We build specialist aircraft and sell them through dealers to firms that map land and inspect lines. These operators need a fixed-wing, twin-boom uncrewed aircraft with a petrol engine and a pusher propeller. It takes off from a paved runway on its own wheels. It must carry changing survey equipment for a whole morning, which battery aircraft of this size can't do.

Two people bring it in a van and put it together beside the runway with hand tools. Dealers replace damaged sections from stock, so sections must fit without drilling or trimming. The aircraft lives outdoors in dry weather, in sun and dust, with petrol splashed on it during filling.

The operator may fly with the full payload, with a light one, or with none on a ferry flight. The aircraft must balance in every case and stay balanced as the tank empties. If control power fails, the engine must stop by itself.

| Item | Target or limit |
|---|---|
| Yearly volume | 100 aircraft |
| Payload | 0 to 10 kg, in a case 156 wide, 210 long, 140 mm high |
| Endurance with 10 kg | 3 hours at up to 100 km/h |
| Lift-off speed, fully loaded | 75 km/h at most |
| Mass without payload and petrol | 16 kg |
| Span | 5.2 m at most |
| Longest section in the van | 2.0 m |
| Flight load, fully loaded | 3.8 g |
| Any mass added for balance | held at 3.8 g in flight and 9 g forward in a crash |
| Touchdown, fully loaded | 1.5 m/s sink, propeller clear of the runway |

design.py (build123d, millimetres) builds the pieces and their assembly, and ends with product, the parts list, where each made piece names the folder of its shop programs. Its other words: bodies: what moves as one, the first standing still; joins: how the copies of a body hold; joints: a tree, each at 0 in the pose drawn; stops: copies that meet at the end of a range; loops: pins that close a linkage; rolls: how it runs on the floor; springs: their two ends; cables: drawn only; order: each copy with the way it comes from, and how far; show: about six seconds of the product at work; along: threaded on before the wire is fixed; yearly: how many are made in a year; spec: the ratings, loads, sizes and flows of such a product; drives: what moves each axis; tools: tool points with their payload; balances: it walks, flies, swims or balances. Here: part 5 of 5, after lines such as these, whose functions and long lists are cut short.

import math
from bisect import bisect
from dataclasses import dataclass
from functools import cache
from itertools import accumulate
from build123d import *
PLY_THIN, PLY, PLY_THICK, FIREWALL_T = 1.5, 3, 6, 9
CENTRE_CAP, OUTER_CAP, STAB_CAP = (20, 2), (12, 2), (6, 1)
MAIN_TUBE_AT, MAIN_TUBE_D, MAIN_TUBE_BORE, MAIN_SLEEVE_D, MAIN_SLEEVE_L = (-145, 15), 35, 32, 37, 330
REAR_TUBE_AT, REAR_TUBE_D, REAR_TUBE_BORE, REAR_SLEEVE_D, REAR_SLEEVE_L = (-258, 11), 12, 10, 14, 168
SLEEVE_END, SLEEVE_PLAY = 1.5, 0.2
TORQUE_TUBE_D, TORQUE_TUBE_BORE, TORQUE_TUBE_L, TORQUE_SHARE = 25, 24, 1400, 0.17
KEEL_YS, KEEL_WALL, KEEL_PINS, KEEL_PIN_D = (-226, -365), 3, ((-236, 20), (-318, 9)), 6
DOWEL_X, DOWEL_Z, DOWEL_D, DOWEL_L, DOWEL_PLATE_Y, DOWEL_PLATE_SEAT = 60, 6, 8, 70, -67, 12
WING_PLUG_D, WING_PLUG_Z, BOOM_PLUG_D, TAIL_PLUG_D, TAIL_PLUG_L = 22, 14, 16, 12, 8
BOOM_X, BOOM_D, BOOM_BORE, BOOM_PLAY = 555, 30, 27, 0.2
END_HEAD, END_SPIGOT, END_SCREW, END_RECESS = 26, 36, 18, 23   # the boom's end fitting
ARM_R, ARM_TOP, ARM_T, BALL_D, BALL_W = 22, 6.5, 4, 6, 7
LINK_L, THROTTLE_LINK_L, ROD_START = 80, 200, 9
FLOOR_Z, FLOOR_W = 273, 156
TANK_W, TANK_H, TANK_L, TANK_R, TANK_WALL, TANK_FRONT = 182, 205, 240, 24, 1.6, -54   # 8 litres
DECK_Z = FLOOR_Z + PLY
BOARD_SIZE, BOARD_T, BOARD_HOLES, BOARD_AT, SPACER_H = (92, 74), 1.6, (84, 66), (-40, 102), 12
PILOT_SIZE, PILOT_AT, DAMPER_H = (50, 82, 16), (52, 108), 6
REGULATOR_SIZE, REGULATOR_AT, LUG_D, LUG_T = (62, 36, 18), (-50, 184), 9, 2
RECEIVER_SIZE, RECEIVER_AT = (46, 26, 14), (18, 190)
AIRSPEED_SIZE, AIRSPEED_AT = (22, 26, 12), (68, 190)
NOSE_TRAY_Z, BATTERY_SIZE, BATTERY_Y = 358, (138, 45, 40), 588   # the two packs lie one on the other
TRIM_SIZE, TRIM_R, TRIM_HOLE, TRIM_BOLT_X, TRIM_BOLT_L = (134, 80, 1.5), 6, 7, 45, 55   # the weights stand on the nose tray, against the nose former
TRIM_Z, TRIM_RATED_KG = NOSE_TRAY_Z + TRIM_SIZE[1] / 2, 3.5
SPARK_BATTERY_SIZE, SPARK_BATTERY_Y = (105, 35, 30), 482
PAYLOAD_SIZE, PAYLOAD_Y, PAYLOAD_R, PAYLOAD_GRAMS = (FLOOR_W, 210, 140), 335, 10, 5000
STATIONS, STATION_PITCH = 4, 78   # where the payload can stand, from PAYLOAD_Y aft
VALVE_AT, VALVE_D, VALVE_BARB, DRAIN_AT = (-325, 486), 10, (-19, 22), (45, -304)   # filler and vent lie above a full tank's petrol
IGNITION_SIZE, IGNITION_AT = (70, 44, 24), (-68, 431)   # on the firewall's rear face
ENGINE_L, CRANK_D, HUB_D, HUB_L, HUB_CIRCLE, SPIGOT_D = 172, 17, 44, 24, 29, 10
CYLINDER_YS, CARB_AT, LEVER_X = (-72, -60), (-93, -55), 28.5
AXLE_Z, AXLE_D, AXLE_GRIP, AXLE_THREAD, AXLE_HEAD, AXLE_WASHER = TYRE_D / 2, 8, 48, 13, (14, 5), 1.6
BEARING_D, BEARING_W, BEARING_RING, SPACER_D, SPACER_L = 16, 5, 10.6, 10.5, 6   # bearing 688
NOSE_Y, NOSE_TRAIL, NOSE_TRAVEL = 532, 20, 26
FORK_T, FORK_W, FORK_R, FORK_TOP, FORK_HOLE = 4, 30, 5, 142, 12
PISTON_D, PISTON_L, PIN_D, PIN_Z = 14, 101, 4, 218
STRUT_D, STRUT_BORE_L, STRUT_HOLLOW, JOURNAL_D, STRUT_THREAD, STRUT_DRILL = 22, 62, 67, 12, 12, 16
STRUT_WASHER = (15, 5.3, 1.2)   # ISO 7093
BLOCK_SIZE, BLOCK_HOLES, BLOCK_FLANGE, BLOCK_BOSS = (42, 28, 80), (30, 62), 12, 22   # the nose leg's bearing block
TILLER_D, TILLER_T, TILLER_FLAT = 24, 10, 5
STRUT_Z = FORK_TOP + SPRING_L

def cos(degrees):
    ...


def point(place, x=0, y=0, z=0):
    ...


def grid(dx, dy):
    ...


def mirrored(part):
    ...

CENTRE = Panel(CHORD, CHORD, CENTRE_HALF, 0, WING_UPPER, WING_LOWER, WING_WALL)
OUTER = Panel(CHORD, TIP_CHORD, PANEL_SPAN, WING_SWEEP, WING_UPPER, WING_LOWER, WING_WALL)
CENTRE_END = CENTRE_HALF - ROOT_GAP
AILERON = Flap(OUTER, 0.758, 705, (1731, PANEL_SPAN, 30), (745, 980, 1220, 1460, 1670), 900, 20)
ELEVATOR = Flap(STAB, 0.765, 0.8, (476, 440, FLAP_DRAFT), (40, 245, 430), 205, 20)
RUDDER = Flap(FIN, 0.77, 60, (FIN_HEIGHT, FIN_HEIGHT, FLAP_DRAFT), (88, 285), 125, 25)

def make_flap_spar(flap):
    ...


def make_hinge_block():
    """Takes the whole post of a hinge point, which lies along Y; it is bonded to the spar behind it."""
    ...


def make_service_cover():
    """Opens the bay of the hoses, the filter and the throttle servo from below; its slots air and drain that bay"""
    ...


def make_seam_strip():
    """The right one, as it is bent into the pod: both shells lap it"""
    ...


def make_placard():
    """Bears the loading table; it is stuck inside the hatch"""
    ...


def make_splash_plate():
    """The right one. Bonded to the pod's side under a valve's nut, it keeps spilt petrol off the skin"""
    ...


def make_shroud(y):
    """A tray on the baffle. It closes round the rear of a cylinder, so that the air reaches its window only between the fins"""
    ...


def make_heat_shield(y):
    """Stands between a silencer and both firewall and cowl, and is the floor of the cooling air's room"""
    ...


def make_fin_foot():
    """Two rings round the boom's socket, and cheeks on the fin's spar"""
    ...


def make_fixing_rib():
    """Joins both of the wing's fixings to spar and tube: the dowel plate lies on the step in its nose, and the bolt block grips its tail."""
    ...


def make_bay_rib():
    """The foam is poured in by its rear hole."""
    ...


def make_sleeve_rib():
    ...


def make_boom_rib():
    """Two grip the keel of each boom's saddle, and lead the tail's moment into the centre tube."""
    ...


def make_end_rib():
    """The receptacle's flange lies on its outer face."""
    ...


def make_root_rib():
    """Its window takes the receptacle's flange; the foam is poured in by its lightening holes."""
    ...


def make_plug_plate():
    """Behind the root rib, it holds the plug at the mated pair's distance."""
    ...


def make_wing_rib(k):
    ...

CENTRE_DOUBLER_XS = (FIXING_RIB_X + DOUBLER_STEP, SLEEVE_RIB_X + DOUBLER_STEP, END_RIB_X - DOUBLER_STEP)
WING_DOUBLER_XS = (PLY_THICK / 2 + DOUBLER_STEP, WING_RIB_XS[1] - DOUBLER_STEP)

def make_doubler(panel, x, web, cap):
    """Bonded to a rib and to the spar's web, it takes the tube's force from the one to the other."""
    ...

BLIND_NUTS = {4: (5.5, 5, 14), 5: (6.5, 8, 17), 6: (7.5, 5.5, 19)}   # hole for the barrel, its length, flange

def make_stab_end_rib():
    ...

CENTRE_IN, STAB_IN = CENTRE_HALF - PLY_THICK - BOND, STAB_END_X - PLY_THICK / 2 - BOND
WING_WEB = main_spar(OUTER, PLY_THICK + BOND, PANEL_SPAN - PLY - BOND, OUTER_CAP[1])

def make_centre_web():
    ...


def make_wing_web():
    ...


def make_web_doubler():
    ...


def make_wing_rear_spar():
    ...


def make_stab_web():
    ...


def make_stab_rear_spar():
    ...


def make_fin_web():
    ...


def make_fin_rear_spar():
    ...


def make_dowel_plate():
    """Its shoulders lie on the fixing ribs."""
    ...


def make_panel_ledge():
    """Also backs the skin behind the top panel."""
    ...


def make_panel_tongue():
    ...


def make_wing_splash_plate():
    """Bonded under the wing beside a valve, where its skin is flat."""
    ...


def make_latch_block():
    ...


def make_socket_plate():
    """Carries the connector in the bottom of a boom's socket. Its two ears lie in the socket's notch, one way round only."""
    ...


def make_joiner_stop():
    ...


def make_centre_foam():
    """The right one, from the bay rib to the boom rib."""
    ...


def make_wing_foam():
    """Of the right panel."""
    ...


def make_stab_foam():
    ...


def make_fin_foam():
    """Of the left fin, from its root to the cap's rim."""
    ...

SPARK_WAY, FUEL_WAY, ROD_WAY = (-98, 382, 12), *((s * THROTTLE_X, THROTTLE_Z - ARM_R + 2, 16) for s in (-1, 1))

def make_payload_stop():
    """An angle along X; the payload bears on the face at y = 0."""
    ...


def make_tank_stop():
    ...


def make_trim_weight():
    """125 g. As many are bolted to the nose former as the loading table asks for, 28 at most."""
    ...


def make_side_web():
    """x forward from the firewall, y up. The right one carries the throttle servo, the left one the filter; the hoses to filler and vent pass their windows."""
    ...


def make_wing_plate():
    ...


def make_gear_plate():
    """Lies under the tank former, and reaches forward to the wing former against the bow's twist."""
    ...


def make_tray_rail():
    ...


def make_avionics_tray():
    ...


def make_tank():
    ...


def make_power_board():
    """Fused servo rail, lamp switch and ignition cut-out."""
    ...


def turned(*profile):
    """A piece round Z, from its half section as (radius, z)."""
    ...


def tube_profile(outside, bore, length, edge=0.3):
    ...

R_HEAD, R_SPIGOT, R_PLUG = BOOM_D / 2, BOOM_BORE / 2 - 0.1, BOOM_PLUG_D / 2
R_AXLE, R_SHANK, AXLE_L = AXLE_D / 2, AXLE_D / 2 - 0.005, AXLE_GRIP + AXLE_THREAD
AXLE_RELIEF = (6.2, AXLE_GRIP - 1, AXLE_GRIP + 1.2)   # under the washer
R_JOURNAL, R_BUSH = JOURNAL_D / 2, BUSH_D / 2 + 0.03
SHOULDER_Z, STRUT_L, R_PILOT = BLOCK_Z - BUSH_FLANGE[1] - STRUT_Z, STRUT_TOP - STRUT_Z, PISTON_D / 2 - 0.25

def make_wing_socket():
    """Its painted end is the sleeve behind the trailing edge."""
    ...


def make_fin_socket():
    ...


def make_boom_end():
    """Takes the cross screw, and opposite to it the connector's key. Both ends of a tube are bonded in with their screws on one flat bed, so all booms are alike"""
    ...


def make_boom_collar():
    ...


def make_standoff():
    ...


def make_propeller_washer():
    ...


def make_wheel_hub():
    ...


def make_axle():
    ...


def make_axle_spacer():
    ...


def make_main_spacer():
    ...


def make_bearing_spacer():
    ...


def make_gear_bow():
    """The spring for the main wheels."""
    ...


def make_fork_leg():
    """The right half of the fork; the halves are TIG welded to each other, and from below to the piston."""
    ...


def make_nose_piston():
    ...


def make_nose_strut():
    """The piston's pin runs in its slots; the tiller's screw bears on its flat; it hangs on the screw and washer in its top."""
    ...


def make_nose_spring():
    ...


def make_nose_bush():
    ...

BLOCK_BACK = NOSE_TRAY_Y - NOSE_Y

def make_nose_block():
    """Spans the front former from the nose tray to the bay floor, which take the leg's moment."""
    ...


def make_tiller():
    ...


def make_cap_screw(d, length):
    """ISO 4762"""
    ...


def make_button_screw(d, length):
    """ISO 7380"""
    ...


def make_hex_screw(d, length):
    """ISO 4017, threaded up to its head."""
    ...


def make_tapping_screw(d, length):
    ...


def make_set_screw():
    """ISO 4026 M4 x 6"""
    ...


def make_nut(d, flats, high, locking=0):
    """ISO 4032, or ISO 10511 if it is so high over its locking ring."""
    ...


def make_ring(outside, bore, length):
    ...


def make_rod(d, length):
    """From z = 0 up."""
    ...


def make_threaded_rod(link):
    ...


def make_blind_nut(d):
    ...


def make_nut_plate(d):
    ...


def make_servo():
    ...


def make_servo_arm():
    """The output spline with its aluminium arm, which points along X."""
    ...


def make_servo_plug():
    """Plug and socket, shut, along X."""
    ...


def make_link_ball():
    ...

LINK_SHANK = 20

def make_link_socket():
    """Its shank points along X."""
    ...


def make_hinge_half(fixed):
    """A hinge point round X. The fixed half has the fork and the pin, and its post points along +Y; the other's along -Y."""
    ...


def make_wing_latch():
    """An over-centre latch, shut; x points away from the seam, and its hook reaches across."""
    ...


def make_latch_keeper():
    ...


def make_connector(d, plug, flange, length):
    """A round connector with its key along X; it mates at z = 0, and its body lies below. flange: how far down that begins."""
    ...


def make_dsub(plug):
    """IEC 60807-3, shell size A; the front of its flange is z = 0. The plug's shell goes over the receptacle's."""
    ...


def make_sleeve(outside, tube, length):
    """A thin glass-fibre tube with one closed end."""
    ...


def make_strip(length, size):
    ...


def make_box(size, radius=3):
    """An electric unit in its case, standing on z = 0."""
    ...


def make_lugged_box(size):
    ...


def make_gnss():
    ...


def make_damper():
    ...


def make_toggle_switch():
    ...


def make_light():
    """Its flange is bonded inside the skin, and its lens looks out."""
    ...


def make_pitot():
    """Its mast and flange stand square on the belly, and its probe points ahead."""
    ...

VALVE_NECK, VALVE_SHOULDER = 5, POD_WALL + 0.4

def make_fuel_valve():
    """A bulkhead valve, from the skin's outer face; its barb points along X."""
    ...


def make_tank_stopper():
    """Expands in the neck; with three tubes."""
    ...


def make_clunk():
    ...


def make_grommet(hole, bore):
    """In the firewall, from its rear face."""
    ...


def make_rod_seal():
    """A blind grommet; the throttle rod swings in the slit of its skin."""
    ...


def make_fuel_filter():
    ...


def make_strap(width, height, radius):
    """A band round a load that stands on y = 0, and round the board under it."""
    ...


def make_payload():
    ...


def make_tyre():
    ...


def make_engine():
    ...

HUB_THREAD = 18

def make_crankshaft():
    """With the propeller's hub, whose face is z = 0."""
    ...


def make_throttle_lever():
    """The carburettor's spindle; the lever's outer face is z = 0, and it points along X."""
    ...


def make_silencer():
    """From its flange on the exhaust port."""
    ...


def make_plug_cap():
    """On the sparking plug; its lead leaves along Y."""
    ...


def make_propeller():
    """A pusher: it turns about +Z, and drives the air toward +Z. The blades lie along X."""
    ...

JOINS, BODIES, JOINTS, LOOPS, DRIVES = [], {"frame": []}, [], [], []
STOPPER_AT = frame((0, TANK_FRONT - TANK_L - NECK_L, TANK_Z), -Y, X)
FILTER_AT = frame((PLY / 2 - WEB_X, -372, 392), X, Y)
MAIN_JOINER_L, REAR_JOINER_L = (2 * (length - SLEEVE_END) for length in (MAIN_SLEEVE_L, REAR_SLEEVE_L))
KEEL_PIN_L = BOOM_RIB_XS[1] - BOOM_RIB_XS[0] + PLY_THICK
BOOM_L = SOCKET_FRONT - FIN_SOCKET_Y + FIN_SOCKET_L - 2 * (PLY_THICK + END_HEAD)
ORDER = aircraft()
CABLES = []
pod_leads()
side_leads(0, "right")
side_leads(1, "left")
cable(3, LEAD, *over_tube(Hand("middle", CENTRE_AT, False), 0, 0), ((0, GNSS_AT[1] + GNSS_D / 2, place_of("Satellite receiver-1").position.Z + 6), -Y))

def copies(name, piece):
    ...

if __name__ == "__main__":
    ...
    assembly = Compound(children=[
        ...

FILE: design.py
        *copies("Side web", make_side_web()),  # Side web
        *copies("Wing plate", make_wing_plate()),  # Wing plate
        *copies("Gear plate", make_gear_plate()),  # Gear plate
        *copies("Tray rail", make_tray_rail()),  # Tray rail
        *copies("Avionics tray", make_avionics_tray()),  # Avionics tray
        *copies("Bay rib", make_bay_rib()),  # Bay rib
        *copies("Sleeve rib", make_sleeve_rib()),  # Sleeve rib
        *copies("Boom rib", make_boom_rib()),  # Boom rib
        *copies("Dowel plate", make_dowel_plate()),  # Dowel plate
        *copies("Panel ledge", make_panel_ledge()),  # Panel ledge
        *copies("Panel tongue", make_panel_tongue()),  # Panel tongue
        *copies("Web doubler", make_web_doubler()),  # Web doubler
        *copies("Tank stop", make_tank_stop()),  # Tank stop
        *copies("Latch block", make_latch_block()),  # Latch block
        *copies("Socket plate", make_socket_plate()),  # Socket plate
        *copies("Wing rear spar", make_wing_rear_spar()),  # Wing rear spar
        *copies("Fin rear spar", make_fin_rear_spar()),  # Fin rear spar
        *copies("Centre spar web", make_centre_web()),  # Centre spar web
        *copies("End rib", make_end_rib()),  # End rib
        *copies("Root rib", make_root_rib()),  # Root rib
        *copies("Wing spar web", make_wing_web()),  # Wing spar web
        *copies("Centre doubler", make_doubler(CENTRE, CENTRE_DOUBLER_XS[0], PLY_THICK, CENTRE_CAP)),  # Centre doubler
        *copies("Root doubler", make_doubler(OUTER, WING_DOUBLER_XS[0], PLY, OUTER_CAP)),  # Root doubler
        *copies("Outer doubler", make_doubler(OUTER, WING_DOUBLER_XS[1], PLY, OUTER_CAP)),  # Outer doubler
        *copies("Wing rib A", make_wing_rib(0)),  # Wing rib A
        *copies("Wing rib B", make_wing_rib(1)),  # Wing rib B
        *copies("Wing rib C", make_wing_rib(2)),  # Wing rib C
        *copies("Wing rib D", make_wing_rib(3)),  # Wing rib D
        *copies("Wing rib E", make_wing_rib(4)),  # Wing rib E
        *copies("Stabiliser spar", make_stab_web()),  # Stabiliser spar
        *copies("Stabiliser rear spar", make_stab_rear_spar()),  # Stabiliser rear spar
        *copies("Stabiliser end rib", make_stab_end_rib()),  # Stabiliser end rib
        *copies("Fin spar", make_fin_web()),  # Fin spar
        *copies("Aileron spar", make_flap_spar(AILERON)),  # Aileron spar
        *copies("Elevator spar", make_flap_spar(ELEVATOR)),  # Elevator spar
        *copies("Rudder spar", make_flap_spar(RUDDER)),  # Rudder spar
        *copies("Fuel tank", make_tank()),  # Fuel tank
        *copies("Power board", make_power_board()),  # Power board
        *copies("Wing socket", make_wing_socket()),  # Wing socket
        *copies("Fin socket", make_fin_socket()),  # Fin socket
        *copies("Boom end", make_boom_end()),  # Boom end
        *copies("Boom collar", make_boom_collar()),  # Boom collar
        *copies("Engine standoff", make_standoff()),  # Engine standoff
        *copies("Propeller washer", make_propeller_washer()),  # Propeller washer
        *copies("Wheel hub", make_wheel_hub()),  # Wheel hub
        *copies("Axle", make_axle()),  # Axle
        *copies("Axle spacer", make_axle_spacer()),  # Axle spacer
        *copies("Main spacer", make_main_spacer()),  # Main spacer
        *copies("Bearing spacer", make_bearing_spacer()),  # Bearing spacer
        *copies("Gear bow", make_gear_bow()),  # Gear bow
        *copies("Right fork leg", make_fork_leg()),  # Right fork leg
        *copies("Left fork leg", mirrored(make_fork_leg())),  # Left fork leg
        *copies("Nose piston", make_nose_piston()),  # Nose piston
        *copies("Nose strut", make_nose_strut()),  # Nose strut
        *copies("Nose spring", make_nose_spring()),  # Nose spring
        *copies("Nose bush", make_nose_bush()),  # Nose bush
        *copies("Nose block", make_nose_block()),  # Nose block
        *copies("Tiller", make_tiller()),  # Tiller
        *copies("Service cover", make_service_cover()),  # Service cover
        *copies("Fin foot", make_fin_foot()),  # Fin foot
        *copies("Hinge block", make_hinge_block()),  # Hinge block
        *copies("Fixing rib", make_fixing_rib()),  # Fixing rib
        *copies("Plug plate", make_plug_plate()),  # Plug plate
        *copies("Joiner stop", make_joiner_stop()),  # Joiner stop
        *copies("Right shroud", make_shroud(CYLINDER_YS[0])),  # Right shroud
        *copies("Left shroud", make_shroud(CYLINDER_YS[1])),  # Left shroud
        *copies("Right heat shield", make_heat_shield(CYLINDER_YS[0])),  # Right heat shield
        *copies("Left heat shield", mirrored(make_heat_shield(CYLINDER_YS[1]))),  # Left heat shield
        *copies("Payload stop", make_payload_stop()),  # Payload stop
        *copies("Trim weight", make_trim_weight()),  # Trim weight
        *copies("Right splash plate", make_splash_plate()),  # Right splash plate
        *copies("Left splash plate", mirrored(make_splash_plate())),  # Left splash plate
        *copies("Wing splash plate", make_wing_splash_plate()),  # Wing splash plate
        *copies("Right centre foam", make_centre_foam()),  # Right centre foam
        *copies("Left centre foam", mirrored(make_centre_foam())),  # Left centre foam
        *copies("Right wing foam", make_wing_foam()),  # Right wing foam
        *copies("Left wing foam", mirrored(make_wing_foam())),  # Left wing foam
        *copies("Stabiliser foam", make_stab_foam()),  # Stabiliser foam
        *copies("Left fin foam", make_fin_foam()),  # Left fin foam
        *copies("Right fin foam", mirrored(make_fin_foam())),  # Right fin foam
        *copies("Right seam strip", make_seam_strip()),  # Right seam strip
        *copies("Left seam strip", mirrored(make_seam_strip())),  # Left seam strip
        *copies("Boom tube", make_ring(BOOM_D, BOOM_BORE, BOOM_L)),  # Boom tube
        *copies("Main joiner", make_ring(MAIN_TUBE_D, MAIN_TUBE_BORE, MAIN_JOINER_L)),  # Main joiner
        *copies("Rear joiner", make_ring(REAR_TUBE_D, REAR_TUBE_BORE, REAR_JOINER_L)),  # Rear joiner
        *copies("Centre tube", make_ring(MAIN_SLEEVE_D, MAIN_TUBE_D + SLEEVE_PLAY, 2 * CENTRE_END)),  # Centre tube
        *copies("Torque tube", make_ring(TORQUE_TUBE_D, TORQUE_TUBE_BORE, TORQUE_TUBE_L)),  # Torque tube
        *copies("Keel pin", make_rod(KEEL_PIN_D, KEEL_PIN_L)),  # Keel pin
        *copies("Main sleeve", make_sleeve(MAIN_SLEEVE_D, MAIN_TUBE_D, MAIN_SLEEVE_L)),  # Main sleeve
        *copies("Rear sleeve", make_sleeve(REAR_SLEEVE_D, REAR_TUBE_D, REAR_SLEEVE_L)),  # Rear sleeve
        *copies("Centre spar cap", make_strip(2 * CENTRE_IN, CENTRE_CAP)),  # Centre spar cap
        *copies("Wing spar cap", make_strip(WING_WEB.b[0] - WING_WEB.a[0], OUTER_CAP)),  # Wing spar cap
        *copies("Stabiliser spar cap", make_strip(2 * STAB_IN, STAB_CAP)),  # Stabiliser spar cap
        *copies("Servo", make_servo()),  # Servo
        *copies("Servo arm", make_servo_arm()),  # Servo arm
        *copies("Link ball", make_link_ball()),  # Link ball
        *copies("Link socket", make_link_socket()),  # Link socket
        *copies("Servo plug", make_servo_plug()),  # Servo plug
        *copies("Pushrod", make_threaded_rod(LINK_L)),  # Pushrod
        *copies("Throttle rod", make_threaded_rod(THROTTLE_LINK_L)),  # Throttle rod
        *copies("Hinge fork", make_hinge_half(True)),  # Hinge fork
        *copies("Hinge tongue", make_hinge_half(False)),  # Hinge tongue
        *copies("Engine", make_engine()),  # Engine
        *copies("Crankshaft", make_crankshaft()),  # Crankshaft
        *copies("Throttle lever", make_throttle_lever()),  # Throttle lever
        *copies("Silencer", make_silencer()),  # Silencer
        *copies("Plug cap", make_plug_cap()),  # Plug cap
        *copies("Ignition unit", make_lugged_box(IGNITION_SIZE)),  # Ignition unit
        *copies("Propeller", make_propeller()),  # Propeller
        *copies("Tyre", make_tyre()),  # Tyre
        *copies("Bearing outer ring", make_ring(BEARING_D, BEARING_RING + 0.2, BEARING_W)),  # Bearing outer ring
        *copies("Bearing inner ring", make_ring(BEARING_RING, AXLE_D, BEARING_W)),  # Bearing inner ring
        *copies("Wing latch", make_wing_latch()),  # Wing latch
        *copies("Latch keeper", make_latch_keeper()),  # Latch keeper
        *copies("Panel plug", make_dsub(True)),  # Panel plug
        *copies("Panel receptacle", make_dsub(False)),  # Panel receptacle
        *copies("Boom plug", make_connector(BOOM_PLUG_D, True, 0, 12)),  # Boom plug
        *copies("Boom receptacle", make_connector(BOOM_PLUG_D, False, PLY_THICK, 14)),  # Boom receptacle
        *copies("Wing plug", make_connector(WING_PLUG_D, True, 2.5, 12)),  # Wing plug
        *copies("Wing receptacle", make_connector(WING_PLUG_D, False, 2.5, 14)),  # Wing receptacle
        *copies("Tail plug", make_connector(TAIL_PLUG_D, True, 0, TAIL_PLUG_L)),  # Tail plug
        *copies("Tail receptacle", make_connector(TAIL_PLUG_D, False, PLY_THICK, 14)),  # Tail receptacle
        *copies("Flight battery", make_box(BATTERY_SIZE)),  # Flight battery
        *copies("Ignition battery", make_box(SPARK_BATTERY_SIZE)),  # Ignition battery
        *copies("Servo regulator", make_lugged_box(REGULATOR_SIZE)),  # Servo regulator
        *copies("Autopilot", make_box(PILOT_SIZE)),  # Autopilot
        *copies("Radio receiver", make_box(RECEIVER_SIZE)),  # Radio receiver
        *copies("Airspeed sensor", make_box(AIRSPEED_SIZE)),  # Airspeed sensor
        *copies("Satellite receiver", make_gnss()),  # Satellite receiver
        *copies("Autopilot damper", make_damper()),  # Autopilot damper
        *copies("Navigation light", make_light()),  # Navigation light
        *copies("Pitot tube", make_pitot()),  # Pitot tube
        *copies("Flight switch", make_toggle_switch()),  # Flight switch
        *copies("Ignition switch", make_toggle_switch()),  # Ignition switch
        *copies("Switch nut", make_nut(6, 8, 1.6)),  # Switch nut
        *copies("Tank stopper", make_tank_stopper()),  # Tank stopper
        *copies("Fuel clunk", make_clunk()),  # Fuel clunk
        *copies("Ignition grommet", make_grommet(SPARK_WAY[2], 3.2)),  # Ignition grommet
        *copies("Fuel grommet", make_grommet(FUEL_WAY[2], 5.2)),  # Fuel grommet
        *copies("Fuel filter", make_fuel_filter()),  # Fuel filter
        *copies("Filler valve", make_fuel_valve()),  # Filler valve
        *copies("Vent valve", make_fuel_valve()),  # Vent valve
        *copies("Valve nut", make_nut(VALVE_D, 14, 3)),  # Valve nut
        *copies("Rod seal", make_rod_seal()),  # Rod seal
        *copies("Tank strap", make_strap(TANK_W, TANK_H, TANK_R)),  # Tank strap
        *copies("Battery strap", make_strap(BATTERY_SIZE[1], 2 * BATTERY_SIZE[2], 1)),  # Battery strap
        *copies("Ignition battery strap", make_strap(*SPARK_BATTERY_SIZE[1:], 1)),  # Ignition battery strap
        *copies("Payload strap", make_strap(*PAYLOAD_SIZE[::2], PAYLOAD_R)),  # Payload strap
        *copies("Stowed payload strap", make_strap(FLOOR_W, 0, 0.5)),  # Stowed payload strap
        *copies("Loading placard", make_placard()),  # Loading placard
        *copies("Payload", make_payload()),  # Payload
        *copies("Tail nut", make_blind_nut(4)),  # Tail nut
        *copies("Stop nut", make_blind_nut(4)),  # Stop nut
        *copies("Blind nut", make_blind_nut(5)),  # Blind nut
        *copies("Wing nut plate", make_blind_nut(6)),  # Wing nut plate
        *copies("Nut plate", make_nut_plate(3)),  # Nut plate
        *copies("Floor nut plate", make_nut_plate(4)),  # Floor nut plate
        *copies("Trim nut", make_blind_nut(6)),  # Trim nut
        *copies("Board spacer", make_nut(3, 5.5, SPACER_H)),  # Board spacer
        *copies("Link screw, thread lock", make_cap_screw(3, 10)),  # Link screw, thread lock
        *copies("Horn screw", make_cap_screw(3, 14)),  # Horn screw
        *copies("Mounting screw", make_cap_screw(3, 10)),  # Mounting screw
        *copies("Lock nut", make_nut(3, 5.5, 2.4, 4)),  # Lock nut
        *copies("Servo bolt", make_cap_screw(2, 10)),  # Servo bolt
        *copies("Servo nut", make_nut(2, 4, 1.6, 2.2)),  # Servo nut
        *copies("Jam nut", make_nut(3, 5.5, 2.4)),  # Jam nut
        *copies("Servo screw", make_tapping_screw(2.2, 9.5)),  # Servo screw
        *copies("Latch screw", make_tapping_screw(2.9, 9.5)),  # Latch screw
        *copies("Hatch screw, nylon patch", make_button_screw(3, 8)),  # Hatch screw, nylon patch
        *copies("Cowl insert", turned(*((r, z - 6) for r, z in tube_profile(4, 3, 6, 0)))),  # Cowl insert
        *copies("Boom screw, nylon patch", make_button_screw(4, 10)),  # Boom screw, nylon patch
        *copies("Tail bolt, nylon patch", make_cap_screw(4, 12)),  # Tail bolt, nylon patch
        *copies("Block bolt, thread lock", make_cap_screw(4, 16)),  # Block bolt, thread lock
        *copies("Block washer", make_ring(9, 4.3, 0.8)),  # Block washer
        *copies("Gear bolt, nylon patch", make_cap_screw(5, 20)),  # Gear bolt, nylon patch
        *copies("Engine bolt, thread lock", make_cap_screw(5, 40)),  # Engine bolt, thread lock
        *copies("Propeller bolt, thread lock", make_cap_screw(5, 40)),  # Propeller bolt, thread lock
        *copies("Wing bolt, nylon patch", make_button_screw(6, 30)),  # Wing bolt, nylon patch
        *copies("Wing washer", make_ring(12, 6.4, 1.6)),  # Wing washer
        *copies("Trim bolt, nylon patch", make_hex_screw(6, TRIM_BOLT_L)),  # Trim bolt, nylon patch
        *copies("Trim washer", make_ring(12, 6.4, 1.6)),  # Trim washer
        *copies("Stop screw, nylon patch", make_button_screw(4, 10)),  # Stop screw, nylon patch
        *copies("Firewall screw", make_tapping_screw(2.9, 9.5)),  # Firewall screw
        *copies("Strut screw, thread lock", make_button_screw(5, 10)),  # Strut screw, thread lock
        *copies("Strut washer", make_ring(*STRUT_WASHER)),  # Strut washer
        *copies("Wing dowel", make_rod(DOWEL_D, DOWEL_L)),  # Wing dowel
        *copies("Strut pin", make_rod(PIN_D, STRUT_D)),  # Strut pin
        *copies("Tiller screw, thread lock", make_set_screw()),  # Tiller screw, thread lock
        *copies("Axle washer", make_ring(16, 8.4, AXLE_WASHER)),  # Axle washer
        *copies("Axle nut", make_nut(8, 13, 6.8, 9.2)),  # Axle nut
    ])


def made(name, material, finish=None, **more):
    return {name: {"folder": name.lower().replace(" ", "_"), "material": material, "finish": finish or material, **more}}


def bought(name, what, finish=None, material=None, grams=None, **more):
    words = {"finish": finish, "material": material, "grams": grams}
    return {name: {"bought": what, **{key: value for key, value in words.items() if value}, **more}}


def thread(d, start, end, male=False, pitch=None):
    return {"male": male, "d": d, "pitch": pitch or {3: 0.5, 4: 0.7, 5: 0.8, 6: 1, 8: 1.25}[d], "from": list(start), "to": list(end)}


GREY = "#aab8c5 paint"
SERVO = "digital brushless servo, sealed to IP67, standard size, 6 V, 2 N m, 2.5 A at stall, 0.15 s/60 deg, metal gears, two ball bearings, potentiometer, with 25T arm"
FOAM = "two-part foaming polyurethane resin, rigid, 24 kg/m3"
ENGINE = "petrol motor: two-stroke opposed twin engine 61 cc, 5 kW at 8500 rpm, ball bearings, Hall sensor, pumped carburettor, silencers"
VALVE_THREAD = thread(VALVE_D, (0, 0, VALVE_NECK), (0, 0, -1), male=True, pitch=1)

product = {
    "name": "4720 fixed-wing twin-boom UAV",
    "yearly": 100,
    "pieces": {
        **made("Pod lower shell", "ASA", GREY),
        **made("Pod upper shell", "ASA", GREY),
        **made("Hatch", "ASA", GREY),
        **made("Hatch rim", "ASA", GREY),
        **made("Centre lower skin", "ASA", GREY),
        **made("Centre upper skin", "ASA", GREY),
        **made("Right wing lower skin", "ASA", GREY),
        **made("Right wing upper skin", "ASA", GREY),
        **made("Left wing lower skin", "ASA", GREY),
        **made("Left wing upper skin", "ASA", GREY),
        **made("Stabiliser lower skin", "ASA", GREY),
        **made("Stabiliser upper skin", "ASA", GREY),
        **made("Left fin inner skin", "ASA", GREY),
        **made("Left fin outer skin", "ASA", GREY),
        **made("Right fin inner skin", "ASA", GREY),
        **made("Right fin outer skin", "ASA", GREY),
        **made("Right aileron shell", "ASA", GREY),
        **made("Left aileron shell", "ASA", GREY),
        **made("Right elevator shell", "ASA", GREY),
        **made("Left elevator shell", "ASA", GREY),
        **made("Left rudder shell", "ASA", GREY),
        **made("Right rudder shell", "ASA", GREY),
        **made("Aileron skin", "ASA", GREY),
        **made("Elevator skin", "ASA", GREY),
        **made("Rudder skin", "ASA", GREY),
        **made("Aileron horn", "phenolic laminate", "black plastic"),
        **made("Elevator horn", "phenolic laminate", "black plastic"),
        **made("Rudder horn", "phenolic laminate", "black plastic"),
        **made("Cowl baffle", "phenolic laminate", "black plastic"),
        **made("Top panel", "PA12", GREY),
        **made("Cowl", "PA12", GREY),
        **made("Right wing tip", "PA12", GREY),
        **made("Left wing tip", "PA12", GREY),
        **made("Right fin cap", "PA12", GREY),
        **made("Left fin cap", "PA12", GREY),
        **made("Boom saddle", "PA12", GREY),
        **made("Servo cover", "PA12", GREY),
        **made("Mirrored servo cover", "PA12", GREY),
        **made("Right bolt block", "PA12", "white plastic"),
        **made("Left bolt block", "PA12", "white plastic"),
        **made("Cowl block", "PA12", "white plastic"),
        **made("Servo frame", "PA12", "white plastic"),
        **made("Pitot pad", "PA12", "white plastic"),
        **made("Nose former", "plywood"),
        **made("Front former", "plywood"),
        **made("Bay former", "plywood"),
        **made("Wing former", "plywood"),
        **made("Tank former", "plywood"),
        **made("Firewall", "plywood"),
        **made("Bay floor", "plywood"),
        **made("Tank tray", "plywood"),
        **made("Nose tray", "plywood"),
        **made("Side web", "plywood"),
        **made("Wing plate", "plywood"),
        **made("Gear plate", "plywood"),
        **made("Tray rail", "plywood"),
        **made("Avionics tray", "plywood"),
        **made("Bay rib", "plywood"),
        **made("Sleeve rib", "plywood"),
        **made("Boom rib", "plywood"),
        **made("Dowel plate", "plywood"),
        **made("Panel ledge", "plywood"),
        **made("Panel tongue", "plywood"),
        **made("Web doubler", "plywood"),
        **made("Tank stop", "plywood"),
        **made("Latch block", "plywood"),
        **made("Socket plate", "plywood"),
        **made("Wing rear spar", "plywood"),
        **made("Fin rear spar", "plywood"),
        **made("Centre spar web", "plywood"),
        **made("End rib", "plywood"),
        **made("Root rib", "plywood"),
        **made("Wing spar web", "plywood"),
        **made("Centre doubler", "plywood"),
        **made("Root doubler", "plywood"),
        **made("Outer doubler", "plywood"),
        **made("Wing rib A", "plywood"),
        **made("Wing rib B", "plywood"),
        **made("Wing rib C", "plywood"),
        **made("Wing rib D", "plywood"),
        **made("Wing rib E", "plywood"),
        **made("Stabiliser spar", "plywood"),
        **made("Stabiliser rear spar", "plywood"),
        **made("Stabiliser end rib", "plywood"),
        **made("Fin spar", "plywood"),
        **made("Aileron spar", "plywood"),
        **made("Elevator spar", "plywood"),
        **made("Rudder spar", "plywood"),
        **made("Fuel tank", "HDPE", "white plastic"),
        **made("Power board", "FR4", "green plastic"),
        **made("Wing socket", "aluminium 6061-T6", GREY),
        **made("Fin socket", "aluminium 6061-T6", GREY),
        **made("Boom end", "aluminium 6061-T6", "black anodised aluminium", threads=[thread(4, (R_HEAD, 0, END_SCREW), (R_PLUG, 0, END_SCREW))]),
        **made("Boom collar", "aluminium 6061-T6", "black paint"),
        **made("Engine standoff", "aluminium 6061-T6", "anodised aluminium"),
        **made("Propeller washer", "aluminium 6061-T6", "anodised aluminium"),
        **made("Wheel hub", "aluminium 6061-T6", "anodised aluminium"),
        **made("Axle", "alloy steel 42CrMo4", "zinc steel", threads=[thread(8, (0, 0, AXLE_L), (0, 0, AXLE_RELIEF[2]), male=True)]),
        **made("Axle spacer", "stainless steel 303", "stainless steel"),
        **made("Main spacer", "stainless steel 303", "stainless steel"),
        **made("Bearing spacer", "stainless steel 303", "stainless steel"),
        **made("Gear bow", "aluminium 7075-T6", "black paint"),
        **made("Right fork leg", "stainless steel 304", "stainless steel"),
        **made("Left fork leg", "stainless steel 304", "stainless steel"),
        **made("Nose piston", "stainless steel 304", "stainless steel"),
        **made("Nose strut", "aluminium 7075-T6", "anodised aluminium", threads=[thread(5, (0, 0, STRUT_L), (0, 0, STRUT_L - STRUT_THREAD))]),
        **made("Nose spring", "spring steel", "zinc steel"),
        **made("Nose bush", "acetal (POM)", "white plastic"),
        **made("Nose block", "aluminium 6061-T6", "anodised aluminium", threads=[thread(4, (x, BLOCK_BACK, BLOCK_SIZE[2] / 2 + z), (x, BLOCK_BACK + BLOCK_FLANGE, BLOCK_SIZE[2] / 2 + z)) for x, z in grid(*BLOCK_HOLES)]),
        **made("Tiller", "aluminium 6061-T6", "anodised aluminium", threads=[thread(3, (0, ARM_R, TILLER_T), (0, ARM_R, 0)), thread(4, (TILLER_D / 2, 0, TILLER_T / 2), (R_JOURNAL, 0, TILLER_T / 2))]),
        **made("Service cover", "PA12", GREY),
        **made("Fin foot", "PA12", "white plastic"),
        **made("Hinge block", "spruce"),
        **made("Fixing rib", "plywood"),
        **made("Plug plate", "plywood"),
        **made("Joiner stop", "plywood"),
        **made("Right shroud", "aluminium 5052-H32", "aluminium"),
        **made("Left shroud", "aluminium 5052-H32", "aluminium"),
        **made("Right heat shield", "aluminium 5052-H32", "aluminium"),
        **made("Left heat shield", "aluminium 5052-H32", "aluminium"),
        **made("Payload stop", "aluminium 6063-T6", "aluminium"),
        **made("Trim weight", "mild steel S235", "zinc steel"),
        **made("Right splash plate", "PA12", GREY),
        **made("Left splash plate", "PA12", GREY),
        **made("Wing splash plate", "PA12", GREY),
        **bought("Right centre foam", FOAM, "#e6dcb0 plastic", "polyurethane resin", 130),
        **bought("Left centre foam", FOAM, "#e6dcb0 plastic", "polyurethane resin", 130),
        **bought("Right wing foam", FOAM, "#e6dcb0 plastic", "polyurethane resin", 303),
        **bought("Left wing foam", FOAM, "#e6dcb0 plastic", "polyurethane resin", 303),
        **bought("Stabiliser foam", FOAM, "#e6dcb0 plastic", "polyurethane resin", 126),
        **bought("Left fin foam", FOAM, "#e6dcb0 plastic", "polyurethane resin", 35),
        **bought("Right fin foam", FOAM, "#e6dcb0 plastic", "polyurethane resin", 35),
        **bought("Right seam strip", "glass-epoxy strip 24 x 0.4, cut to length", "#c9c79a plastic", "glass fibre", 19, flexible=True),
        **bought("Left seam strip", "glass-epoxy strip 24 x 0.4, cut to length", "#c9c79a plastic", "glass fibre", 19, flexible=True),
        **bought("Boom tube", "roll-wrapped carbon tube 30 x 27, 1038 long", "black plastic", "carbon fibre", 200),
        **bought("Main joiner", "roll-wrapped carbon tube 35 x 32, 657 long", "black plastic", "carbon fibre", 160),
        **bought("Rear joiner", "roll-wrapped carbon tube 12 x 10, 333 long", "black plastic", "carbon fibre", 18),
        **bought("Centre tube", "roll-wrapped carbon tube 37 x 35.2, 45 degree plies, 1229 long", "black plastic", "carbon fibre", 194),
        **bought("Torque tube", "roll-wrapped carbon tube 25 x 24, 45 degree plies, 1400 long", "black plastic", "carbon fibre", 84),
        **bought("Keel pin", "pultruded carbon rod 6, 38 long", "black plastic", "carbon fibre", 1.7),
        **bought("Main sleeve", "glass-fibre wing tube sleeve for 35, closed end", "#c9c79a plastic", "glass fibre", 58),
        **bought("Rear sleeve", "glass-fibre wing tube sleeve for 12, closed end", "#c9c79a plastic", "glass fibre", 11),
        **bought("Centre spar cap", "pultruded carbon strip 20 x 2", "black plastic", "carbon fibre", 75),
        **bought("Wing spar cap", "pultruded carbon strip 12 x 2", "black plastic", "carbon fibre", 63),
        **bought("Stabiliser spar cap", "pultruded carbon strip 6 x 1", "black plastic", "carbon fibre", 9),
        **bought("Servo", SERVO, "black plastic", "PA6-GF30", 66),
        **bought("Servo arm", SERVO, "red anodised aluminium", "aluminium", 4, threads=[thread(3, (ARM_R, 0, ARM_TOP), (ARM_R, 0, ARM_TOP - ARM_T))]),
        **bought("Link ball", "ball link M3", "brass", "brass", 0.6),
        **bought("Link socket", "ball link M3", "black plastic", "PA6-GF30", 0.6, threads=[thread(3, (LINK_SHANK, 0, 0), (ROD_START - 1, 0, 0))]),
        **bought("Servo plug", "keyed three-pin servo plug and socket in an adhesive safety clip", "black plastic", "PA6", 1.5),
        **bought("Pushrod", "ROD M3x62"),
        **bought("Throttle rod", "ROD M3x182"),
        **bought("Hinge fork", "pin hinge point 4 mm, nylon with steel pin", "white plastic", "PA6", 0.4),
        **bought("Hinge tongue", "pin hinge point 4 mm, nylon with steel pin", "white plastic", "PA6", 0.3),
        **bought("Engine", ENGINE, "aluminium", "aluminium", 1180),
        **bought("Crankshaft", ENGINE, "steel", "steel", 380, threads=[thread(5, (*at, 0), (*at, -HUB_THREAD)) for at in grid(*[HUB_CIRCLE * cos(45)] * 2)]),
        **bought("Throttle lever", ENGINE, "zinc steel", "steel", 10, threads=[thread(3, (ARM_R, 0, 0), (ARM_R, 0, -ARM_T))]),
        **bought("Silencer", ENGINE, "aluminium", "aluminium", 95),
        **bought("Plug cap", ENGINE, "steel", "steel", 25),
        **bought("Ignition unit", "twin CDI ignition unit 6 to 12 V, 0.8 A", "aluminium", "aluminium", 150),
        **bought("Propeller", "propeller 23 x 9 inch, pusher, beech, drilled for 4 x M5", "beech", "beech", 140),
        **bought("Tyre", "foam-filled rubber tyre 130 x 36", "black rubber", "rubber", 120),
        **bought("Bearing outer ring", "BEARING 688"),
        **bought("Bearing inner ring", "BEARING 688"),
        **bought("Wing latch", "over-centre wing latch with keeper", "stainless steel", "stainless steel", 12),
        **bought("Latch keeper", "keeper for over-centre wing latch", "stainless steel", "stainless steel", 2),
        **bought("Panel plug", "D-sub 7W2 plug", "zinc steel", "steel", 9),
        **bought("Panel receptacle", "D-sub 7W2 receptacle", "zinc steel", "steel", 9),
        **bought("Boom plug", "keyed round connector, 6 pins, 5 A, plug", "black plastic", "PA6", 5),
        **bought("Boom receptacle", "keyed round connector, 6 pins, 5 A, receptacle", "black plastic", "PA6", 5),

        **bought("Wing plug", "keyed round connector, 26 pins, 5 A, plug", "black plastic", "PA6", 14),
        **bought("Wing receptacle", "keyed round connector, 26 pins, 5 A, receptacle", "black plastic", "PA6", 14),
        **bought("Tail plug", "keyed round connector, 3 pins, 5 A, plug", "black plastic", "PA6", 2),
        **bought("Tail receptacle", "keyed round connector, 3 pins, 5 A, receptacle", "black plastic", "PA6", 3),
        **bought("Flight battery", "LiPo battery 7.4 V 10 Ah with protection board and thermistor, XT60 plug", "blue plastic", "PVC", 480),
        **bought("Ignition battery", "LiPo battery 7.4 V 5.2 Ah with protection board and thermistor, XT30 plug", "blue plastic", "PVC", 215),
        **bought("Servo regulator", "dual-battery servo regulator with fail-safe switch input and two separate outputs, 6 V 20 A and 6 V 3 A", "red anodised aluminium", "aluminium", 70),
        **bought("Autopilot", "autopilot 6 V 3 W with two supply inputs, inertial sensors, barometer and compass", "black plastic", "ABS", 60),
        **bought("Radio receiver", "radio receiver 2.4 GHz, 5 V", "black plastic", "ABS", 16),
        **bought("Airspeed sensor", "differential pressure airspeed sensor 5 V", "black plastic", "ABS", 8),
        **bought("Satellite receiver", "GNSS receiver with antenna 5 V", "black plastic", "ABS", 33),
        **bought("Autopilot damper", "self-adhesive silicone damper 12 x 6", "blue rubber", "silicone", 0.6),
        **bought("Navigation light", "LED navigation light 6 V 1 W", "clear", "PC", 4),
        **bought("Pitot tube", "pitot-static tube, L-shaped", "aluminium", "aluminium", 12),
        **bought("Flight switch", "miniature toggle switch 28 V 5 A, bush M6 x 0.75", "steel", "steel", 5, threads=[thread(6, (0, 0, 5), (0, 0, -1), male=True, pitch=0.75)]),
        **bought("Ignition switch", "miniature toggle switch 28 V 5 A, bush M6 x 0.75", "steel", "steel", 5, threads=[thread(6, (0, 0, 5), (0, 0, -1), male=True, pitch=0.75)]),
        **bought("Switch nut", "panel nut M6 x 0.75", "steel", "brass", 0.4, threads=[thread(6, (0, 0, 0), (0, 0, 1.6), pitch=0.75)]),
        **bought("Tank stopper", "petrol tank stopper 40 with three tubes", "black rubber", "rubber NBR", 32),
        **bought("Fuel clunk", "felt clunk for 3 mm petrol hose", "brass", "brass", 13),
        **bought("Ignition grommet", "split grommet for a 12 hole in a 9 wall", "black rubber", "silicone", 1.5),
        **bought("Fuel grommet", "grommet for a 16 hole in a 9 wall", "black rubber", "rubber FKM", 3),
        **bought("Fuel filter", "in-line petrol filter with adhesive clip", "aluminium", "aluminium", 9),
        **bought("Filler valve", "self-sealing petrol filler valve, bulkhead M10 x 1, elbow barb for 3 mm hose, FKM seals", "aluminium", "aluminium", 9, threads=[VALVE_THREAD]),
        **bought("Vent valve", "roll-over vent valve for petrol, bulkhead M10 x 1, elbow barb for 3 mm hose, FKM seals", "aluminium", "aluminium", 9, threads=[VALVE_THREAD]),
        **bought("Valve nut", "panel nut M10 x 1", "aluminium", "aluminium", 0.7, threads=[thread(VALVE_D, (0, 0, 0), (0, 0, 3), pitch=1)]),
        **bought("Rod seal", "blind grommet for a 16 hole in a 9 wall, slit", "black rubber", "rubber FKM", 2),
        **bought("Tank strap", "hook-and-loop strap 25 x 850", "black fabric", "fabric", 14),
        **bought("Battery strap", "hook-and-loop strap 25 x 330", "black fabric", "fabric", 6),
        **bought("Ignition battery strap", "hook-and-loop strap 25 x 200", "black fabric", "fabric", 4),
        **bought("Payload strap", "hook-and-loop strap 25 x 700", "black fabric", "fabric", 12),
        **bought("Stowed payload strap", "hook-and-loop strap 25 x 700", "black fabric", "fabric", 12),
        **bought("Loading placard", "self-adhesive label 120 x 80, printed with the loading table and laminated", "white plastic", "PVC", 4, flexible=True),
        **bought("Payload", "the operator's survey equipment in its case", "dark grey plastic", "ABS", PAYLOAD_GRAMS, prop=True),
        **bought("Tail nut", "pronged blind nut M4, set in epoxy", "zinc steel", "steel", 2, threads=[thread(4, (0, 0, BLIND_NUTS[4][1]), (0, 0, -1.2))]),
        **bought("Stop nut", "pronged blind nut M4, set in epoxy", "zinc steel", "steel", 2, threads=[thread(4, (0, 0, BLIND_NUTS[4][1]), (0, 0, -1.2))]),
        **bought("Blind nut", "pronged blind nut M5, set in epoxy", "zinc steel", "steel", 3, threads=[thread(5, (0, 0, BLIND_NUTS[5][1]), (0, 0, -1.2))]),
        **bought("Wing nut plate", "pronged blind nut M6, set in epoxy", "zinc steel", "steel", 4, threads=[thread(6, (0, 0, BLIND_NUTS[6][1]), (0, 0, -1.2))]),
        **bought("Nut plate", "bonded self-locking nut plate M3", "stainless steel", "stainless steel", 1.3, threads=[thread(3, (0, 0, 0), (0, 0, -5))]),
        **bought("Floor nut plate", "bonded self-locking nut plate M4", "stainless steel", "stainless steel", 1.7, threads=[thread(4, (0, 0, 0), (0, 0, -5))]),
        **bought("Trim nut", "pronged blind nut M6, set in epoxy", "zinc steel", "steel", 4, threads=[thread(6, (0, 0, BLIND_NUTS[6][1]), (0, 0, -1.2))]),
        **bought("Board spacer", "aluminium spacer M3 x 12, tapped through", "aluminium", "aluminium", 0.6, threads=[thread(3, (0, 0, SPACER_H), (0, 0, 0))]),
        **bought("Link screw, thread lock", "ISO4762 M3x10", "stainless steel"),
        **bought("Horn screw", "ISO4762 M3x14", "stainless steel"),
        **bought("Mounting screw", "ISO4762 M3x10", "stainless steel"),
        **bought("Lock nut", "ISO10511 M3", "stainless steel"),
        **bought("Servo bolt", "ISO4762 M2x10", "stainless steel"),
        **bought("Servo nut", "ISO10511 M2", "stainless steel"),
        **bought("Jam nut", "ISO4032 M3", "stainless steel"),
        **bought("Servo screw", "TAPPING 2.2x9.5", "stainless steel"),
        **bought("Latch screw", "TAPPING 2.9x9.5", "stainless steel"),
        **bought("Hatch screw, nylon patch", "ISO7380 M3x8", "stainless steel"),
        **bought("Cowl insert", "INSERT M3x6"),
        **bought("Boom screw, nylon patch", "ISO7380 M4x10", "stainless steel"),
        **bought("Tail bolt, nylon patch", "ISO4762 M4x12", "stainless steel"),
        **bought("Block bolt, thread lock", "ISO4762 M4x16", "stainless steel"),
        **bought("Block washer", "ISO7089 M4", "stainless steel"),
        **bought("Gear bolt, nylon patch", "ISO4762 M5x20", "stainless steel"),
        **bought("Engine bolt, thread lock", "ISO4762 M5x40"),
        **bought("Propeller bolt, thread lock", "ISO4762 M5x40"),
        **bought("Wing bolt, nylon patch", "ISO7380 M6x30", "stainless steel"),
        **bought("Wing washer", "ISO7089 M6", "stainless steel"),
        **bought("Trim bolt, nylon patch", f"ISO4017 M6x{TRIM_BOLT_L}", "stainless steel"),
        **bought("Trim washer", "ISO7089 M6", "stainless steel"),
        **bought("Stop screw, nylon patch", "ISO7380 M4x10", "stainless steel"),
        **bought("Firewall screw", "TAPPING 2.9x9.5", "stainless steel"),
        **bought("Strut screw, thread lock", "ISO7380 M5x10", "stainless steel"),
        **bought("Strut washer", "large washer ISO 7093, 5.3 x 15 x 1.2", "stainless steel", "stainless steel", 1.5),
        **bought("Wing dowel", "pultruded carbon rod 8, 70 long", "black plastic", "carbon fibre", 5.5),
        **bought("Strut pin", "ISO2338 4x22"),
        **bought("Tiller screw, thread lock", "ISO4026 M4x6"),
        **bought("Axle washer", "ISO7089 M8", "stainless steel"),
        **bought("Axle nut", "ISO7040 M8", "stainless steel"),
    },
    "bodies": BODIES,
    "joins": JOINS,
    "joints": JOINTS,
    "loops": LOOPS,
    "drives": DRIVES,
    "stops": [{"joint": "nose leg", "at": at, "between": ["Strut pin-1", "Nose strut-1"]} for at in (0, NOSE_TRAVEL)],
    "springs": [{"copy": "Nose spring-1", "from": ["nose leg", [0, NOSE_Y, FORK_TOP]], "to": ["steering", [0, NOSE_Y, STRUT_Z]]}],
    "rolls": {"along": [0, 1, 0], "wheels": [["right wheel", "Tyre-1"], ["left wheel", "Tyre-2"], ["nose wheel", "Tyre-3"]]},
    "balances": True,
    "tools": [{"on": "Bay floor-1", "at": [0, PAYLOAD_Y - (STATIONS - 1) * STATION_PITCH, DECK_Z], "payload_kg": 10}],
    # Flight rail: two 7.4 V 10 Ah packs and the flight switch into the regulator, which gives 6 V, 20 A to the power board, and 6 V, 3 A by a lead of its own to the autopilot
    #   8 servos, 2.5 A each at stall, each behind a resettable fuse of 2.6 A on the board: pulses from the autopilot through the board; steering and throttle by their
    #   own leads, ailerons by the wing loom and D-sub, rudders by the wing loom, boom and fin, elevators on through the tail plugs; each has its potentiometer inside
    #   2 navigation lights, 0.2 A each: resettable fuse and MOSFET on the board, by the wing loom and D-sub
    #   autopilot, 0.5 A, with a fused second supply from the board; it feeds radio receiver, airspeed sensor and satellite receiver with 5 V
    # Ignition rail: a 7.4 V 5.2 Ah pack, 0.8 A, through the ignition switch and the board's optical relay to the ignition unit, its plugs and Hall sensor
    #   the engine stops when the switch is off, when the autopilot says so, and when the flight rail fails
    "cables": CABLES,
    "order": ORDER,
    "show": [
        {"move": {"throttle": 30, "propeller": 720, "left aileron": 20, "right aileron": -20}, "seconds": 1.2},
        {"move": {"propeller": 1800, "left aileron": -20, "right aileron": 20, "left rudder": 25, "right rudder": -25, "steering": 30}, "seconds": 1.2},
        {"move": {"propeller": 3240, "left aileron": 0, "right aileron": 0, "left rudder": -25, "right rudder": 25, "steering": -30, "left elevator": 20, "right elevator": 20}, "seconds": 1.2},
        {"move": {"propeller": 4680, "left rudder": 0, "right rudder": 0, "steering": 0, "left elevator": 0, "right elevator": 0}, "seconds": 0.8},
        {"move": {"throttle": -37, "propeller": 9000, "roll": 1500, "left elevator": -20, "right elevator": -20}, "seconds": 2, "steady": True},
    ],
    # Loading table, for 25 to 33% of the mean chord with the tank full or empty; station 1 is the foremost
    #   payload, kg    0   1   2   3   4   5   6   7   8   9  10
    #   station        -   1   1   1   1   1   2   2   3   4   4
    #   trim weights  26  21  16  11   6   1   1   0   0   3   1      the mount on the nose former takes 28, or 3.5 kg, on the bolts that are drawn
    "spec": {"grams": 16000, "size": [4720, 2530, None], "volts": 7.4, "run_hours": 3, "use": "aircraft, outdoor",
             # A full stack of trim weights, at 3.8 g in flight and at 9 g forward in a crash
             "loads": [{"on": "Trim weight-1", "newtons": round(TRIM_RATED_KG * 9.81 * g), "way": toward} for g, toward in ((3.8, [0, 0, -1]), (9, [0, 1, 0]))],
             # The carburettor's pump draws the petrol through stopper and filter; the hoses between them stand under "cables"
             "flows": [{"of": "petrol", "bar": 0.2, "bore": 2, "in": list(point(place, *start)), "out": list(point(place, *end))}
                       for place, start, end in ((STOPPER_AT, (0, 11, -13), (0, 11, 13)), (FILTER_AT, (0, 20, 8), (0, -20, 8)))]},
}
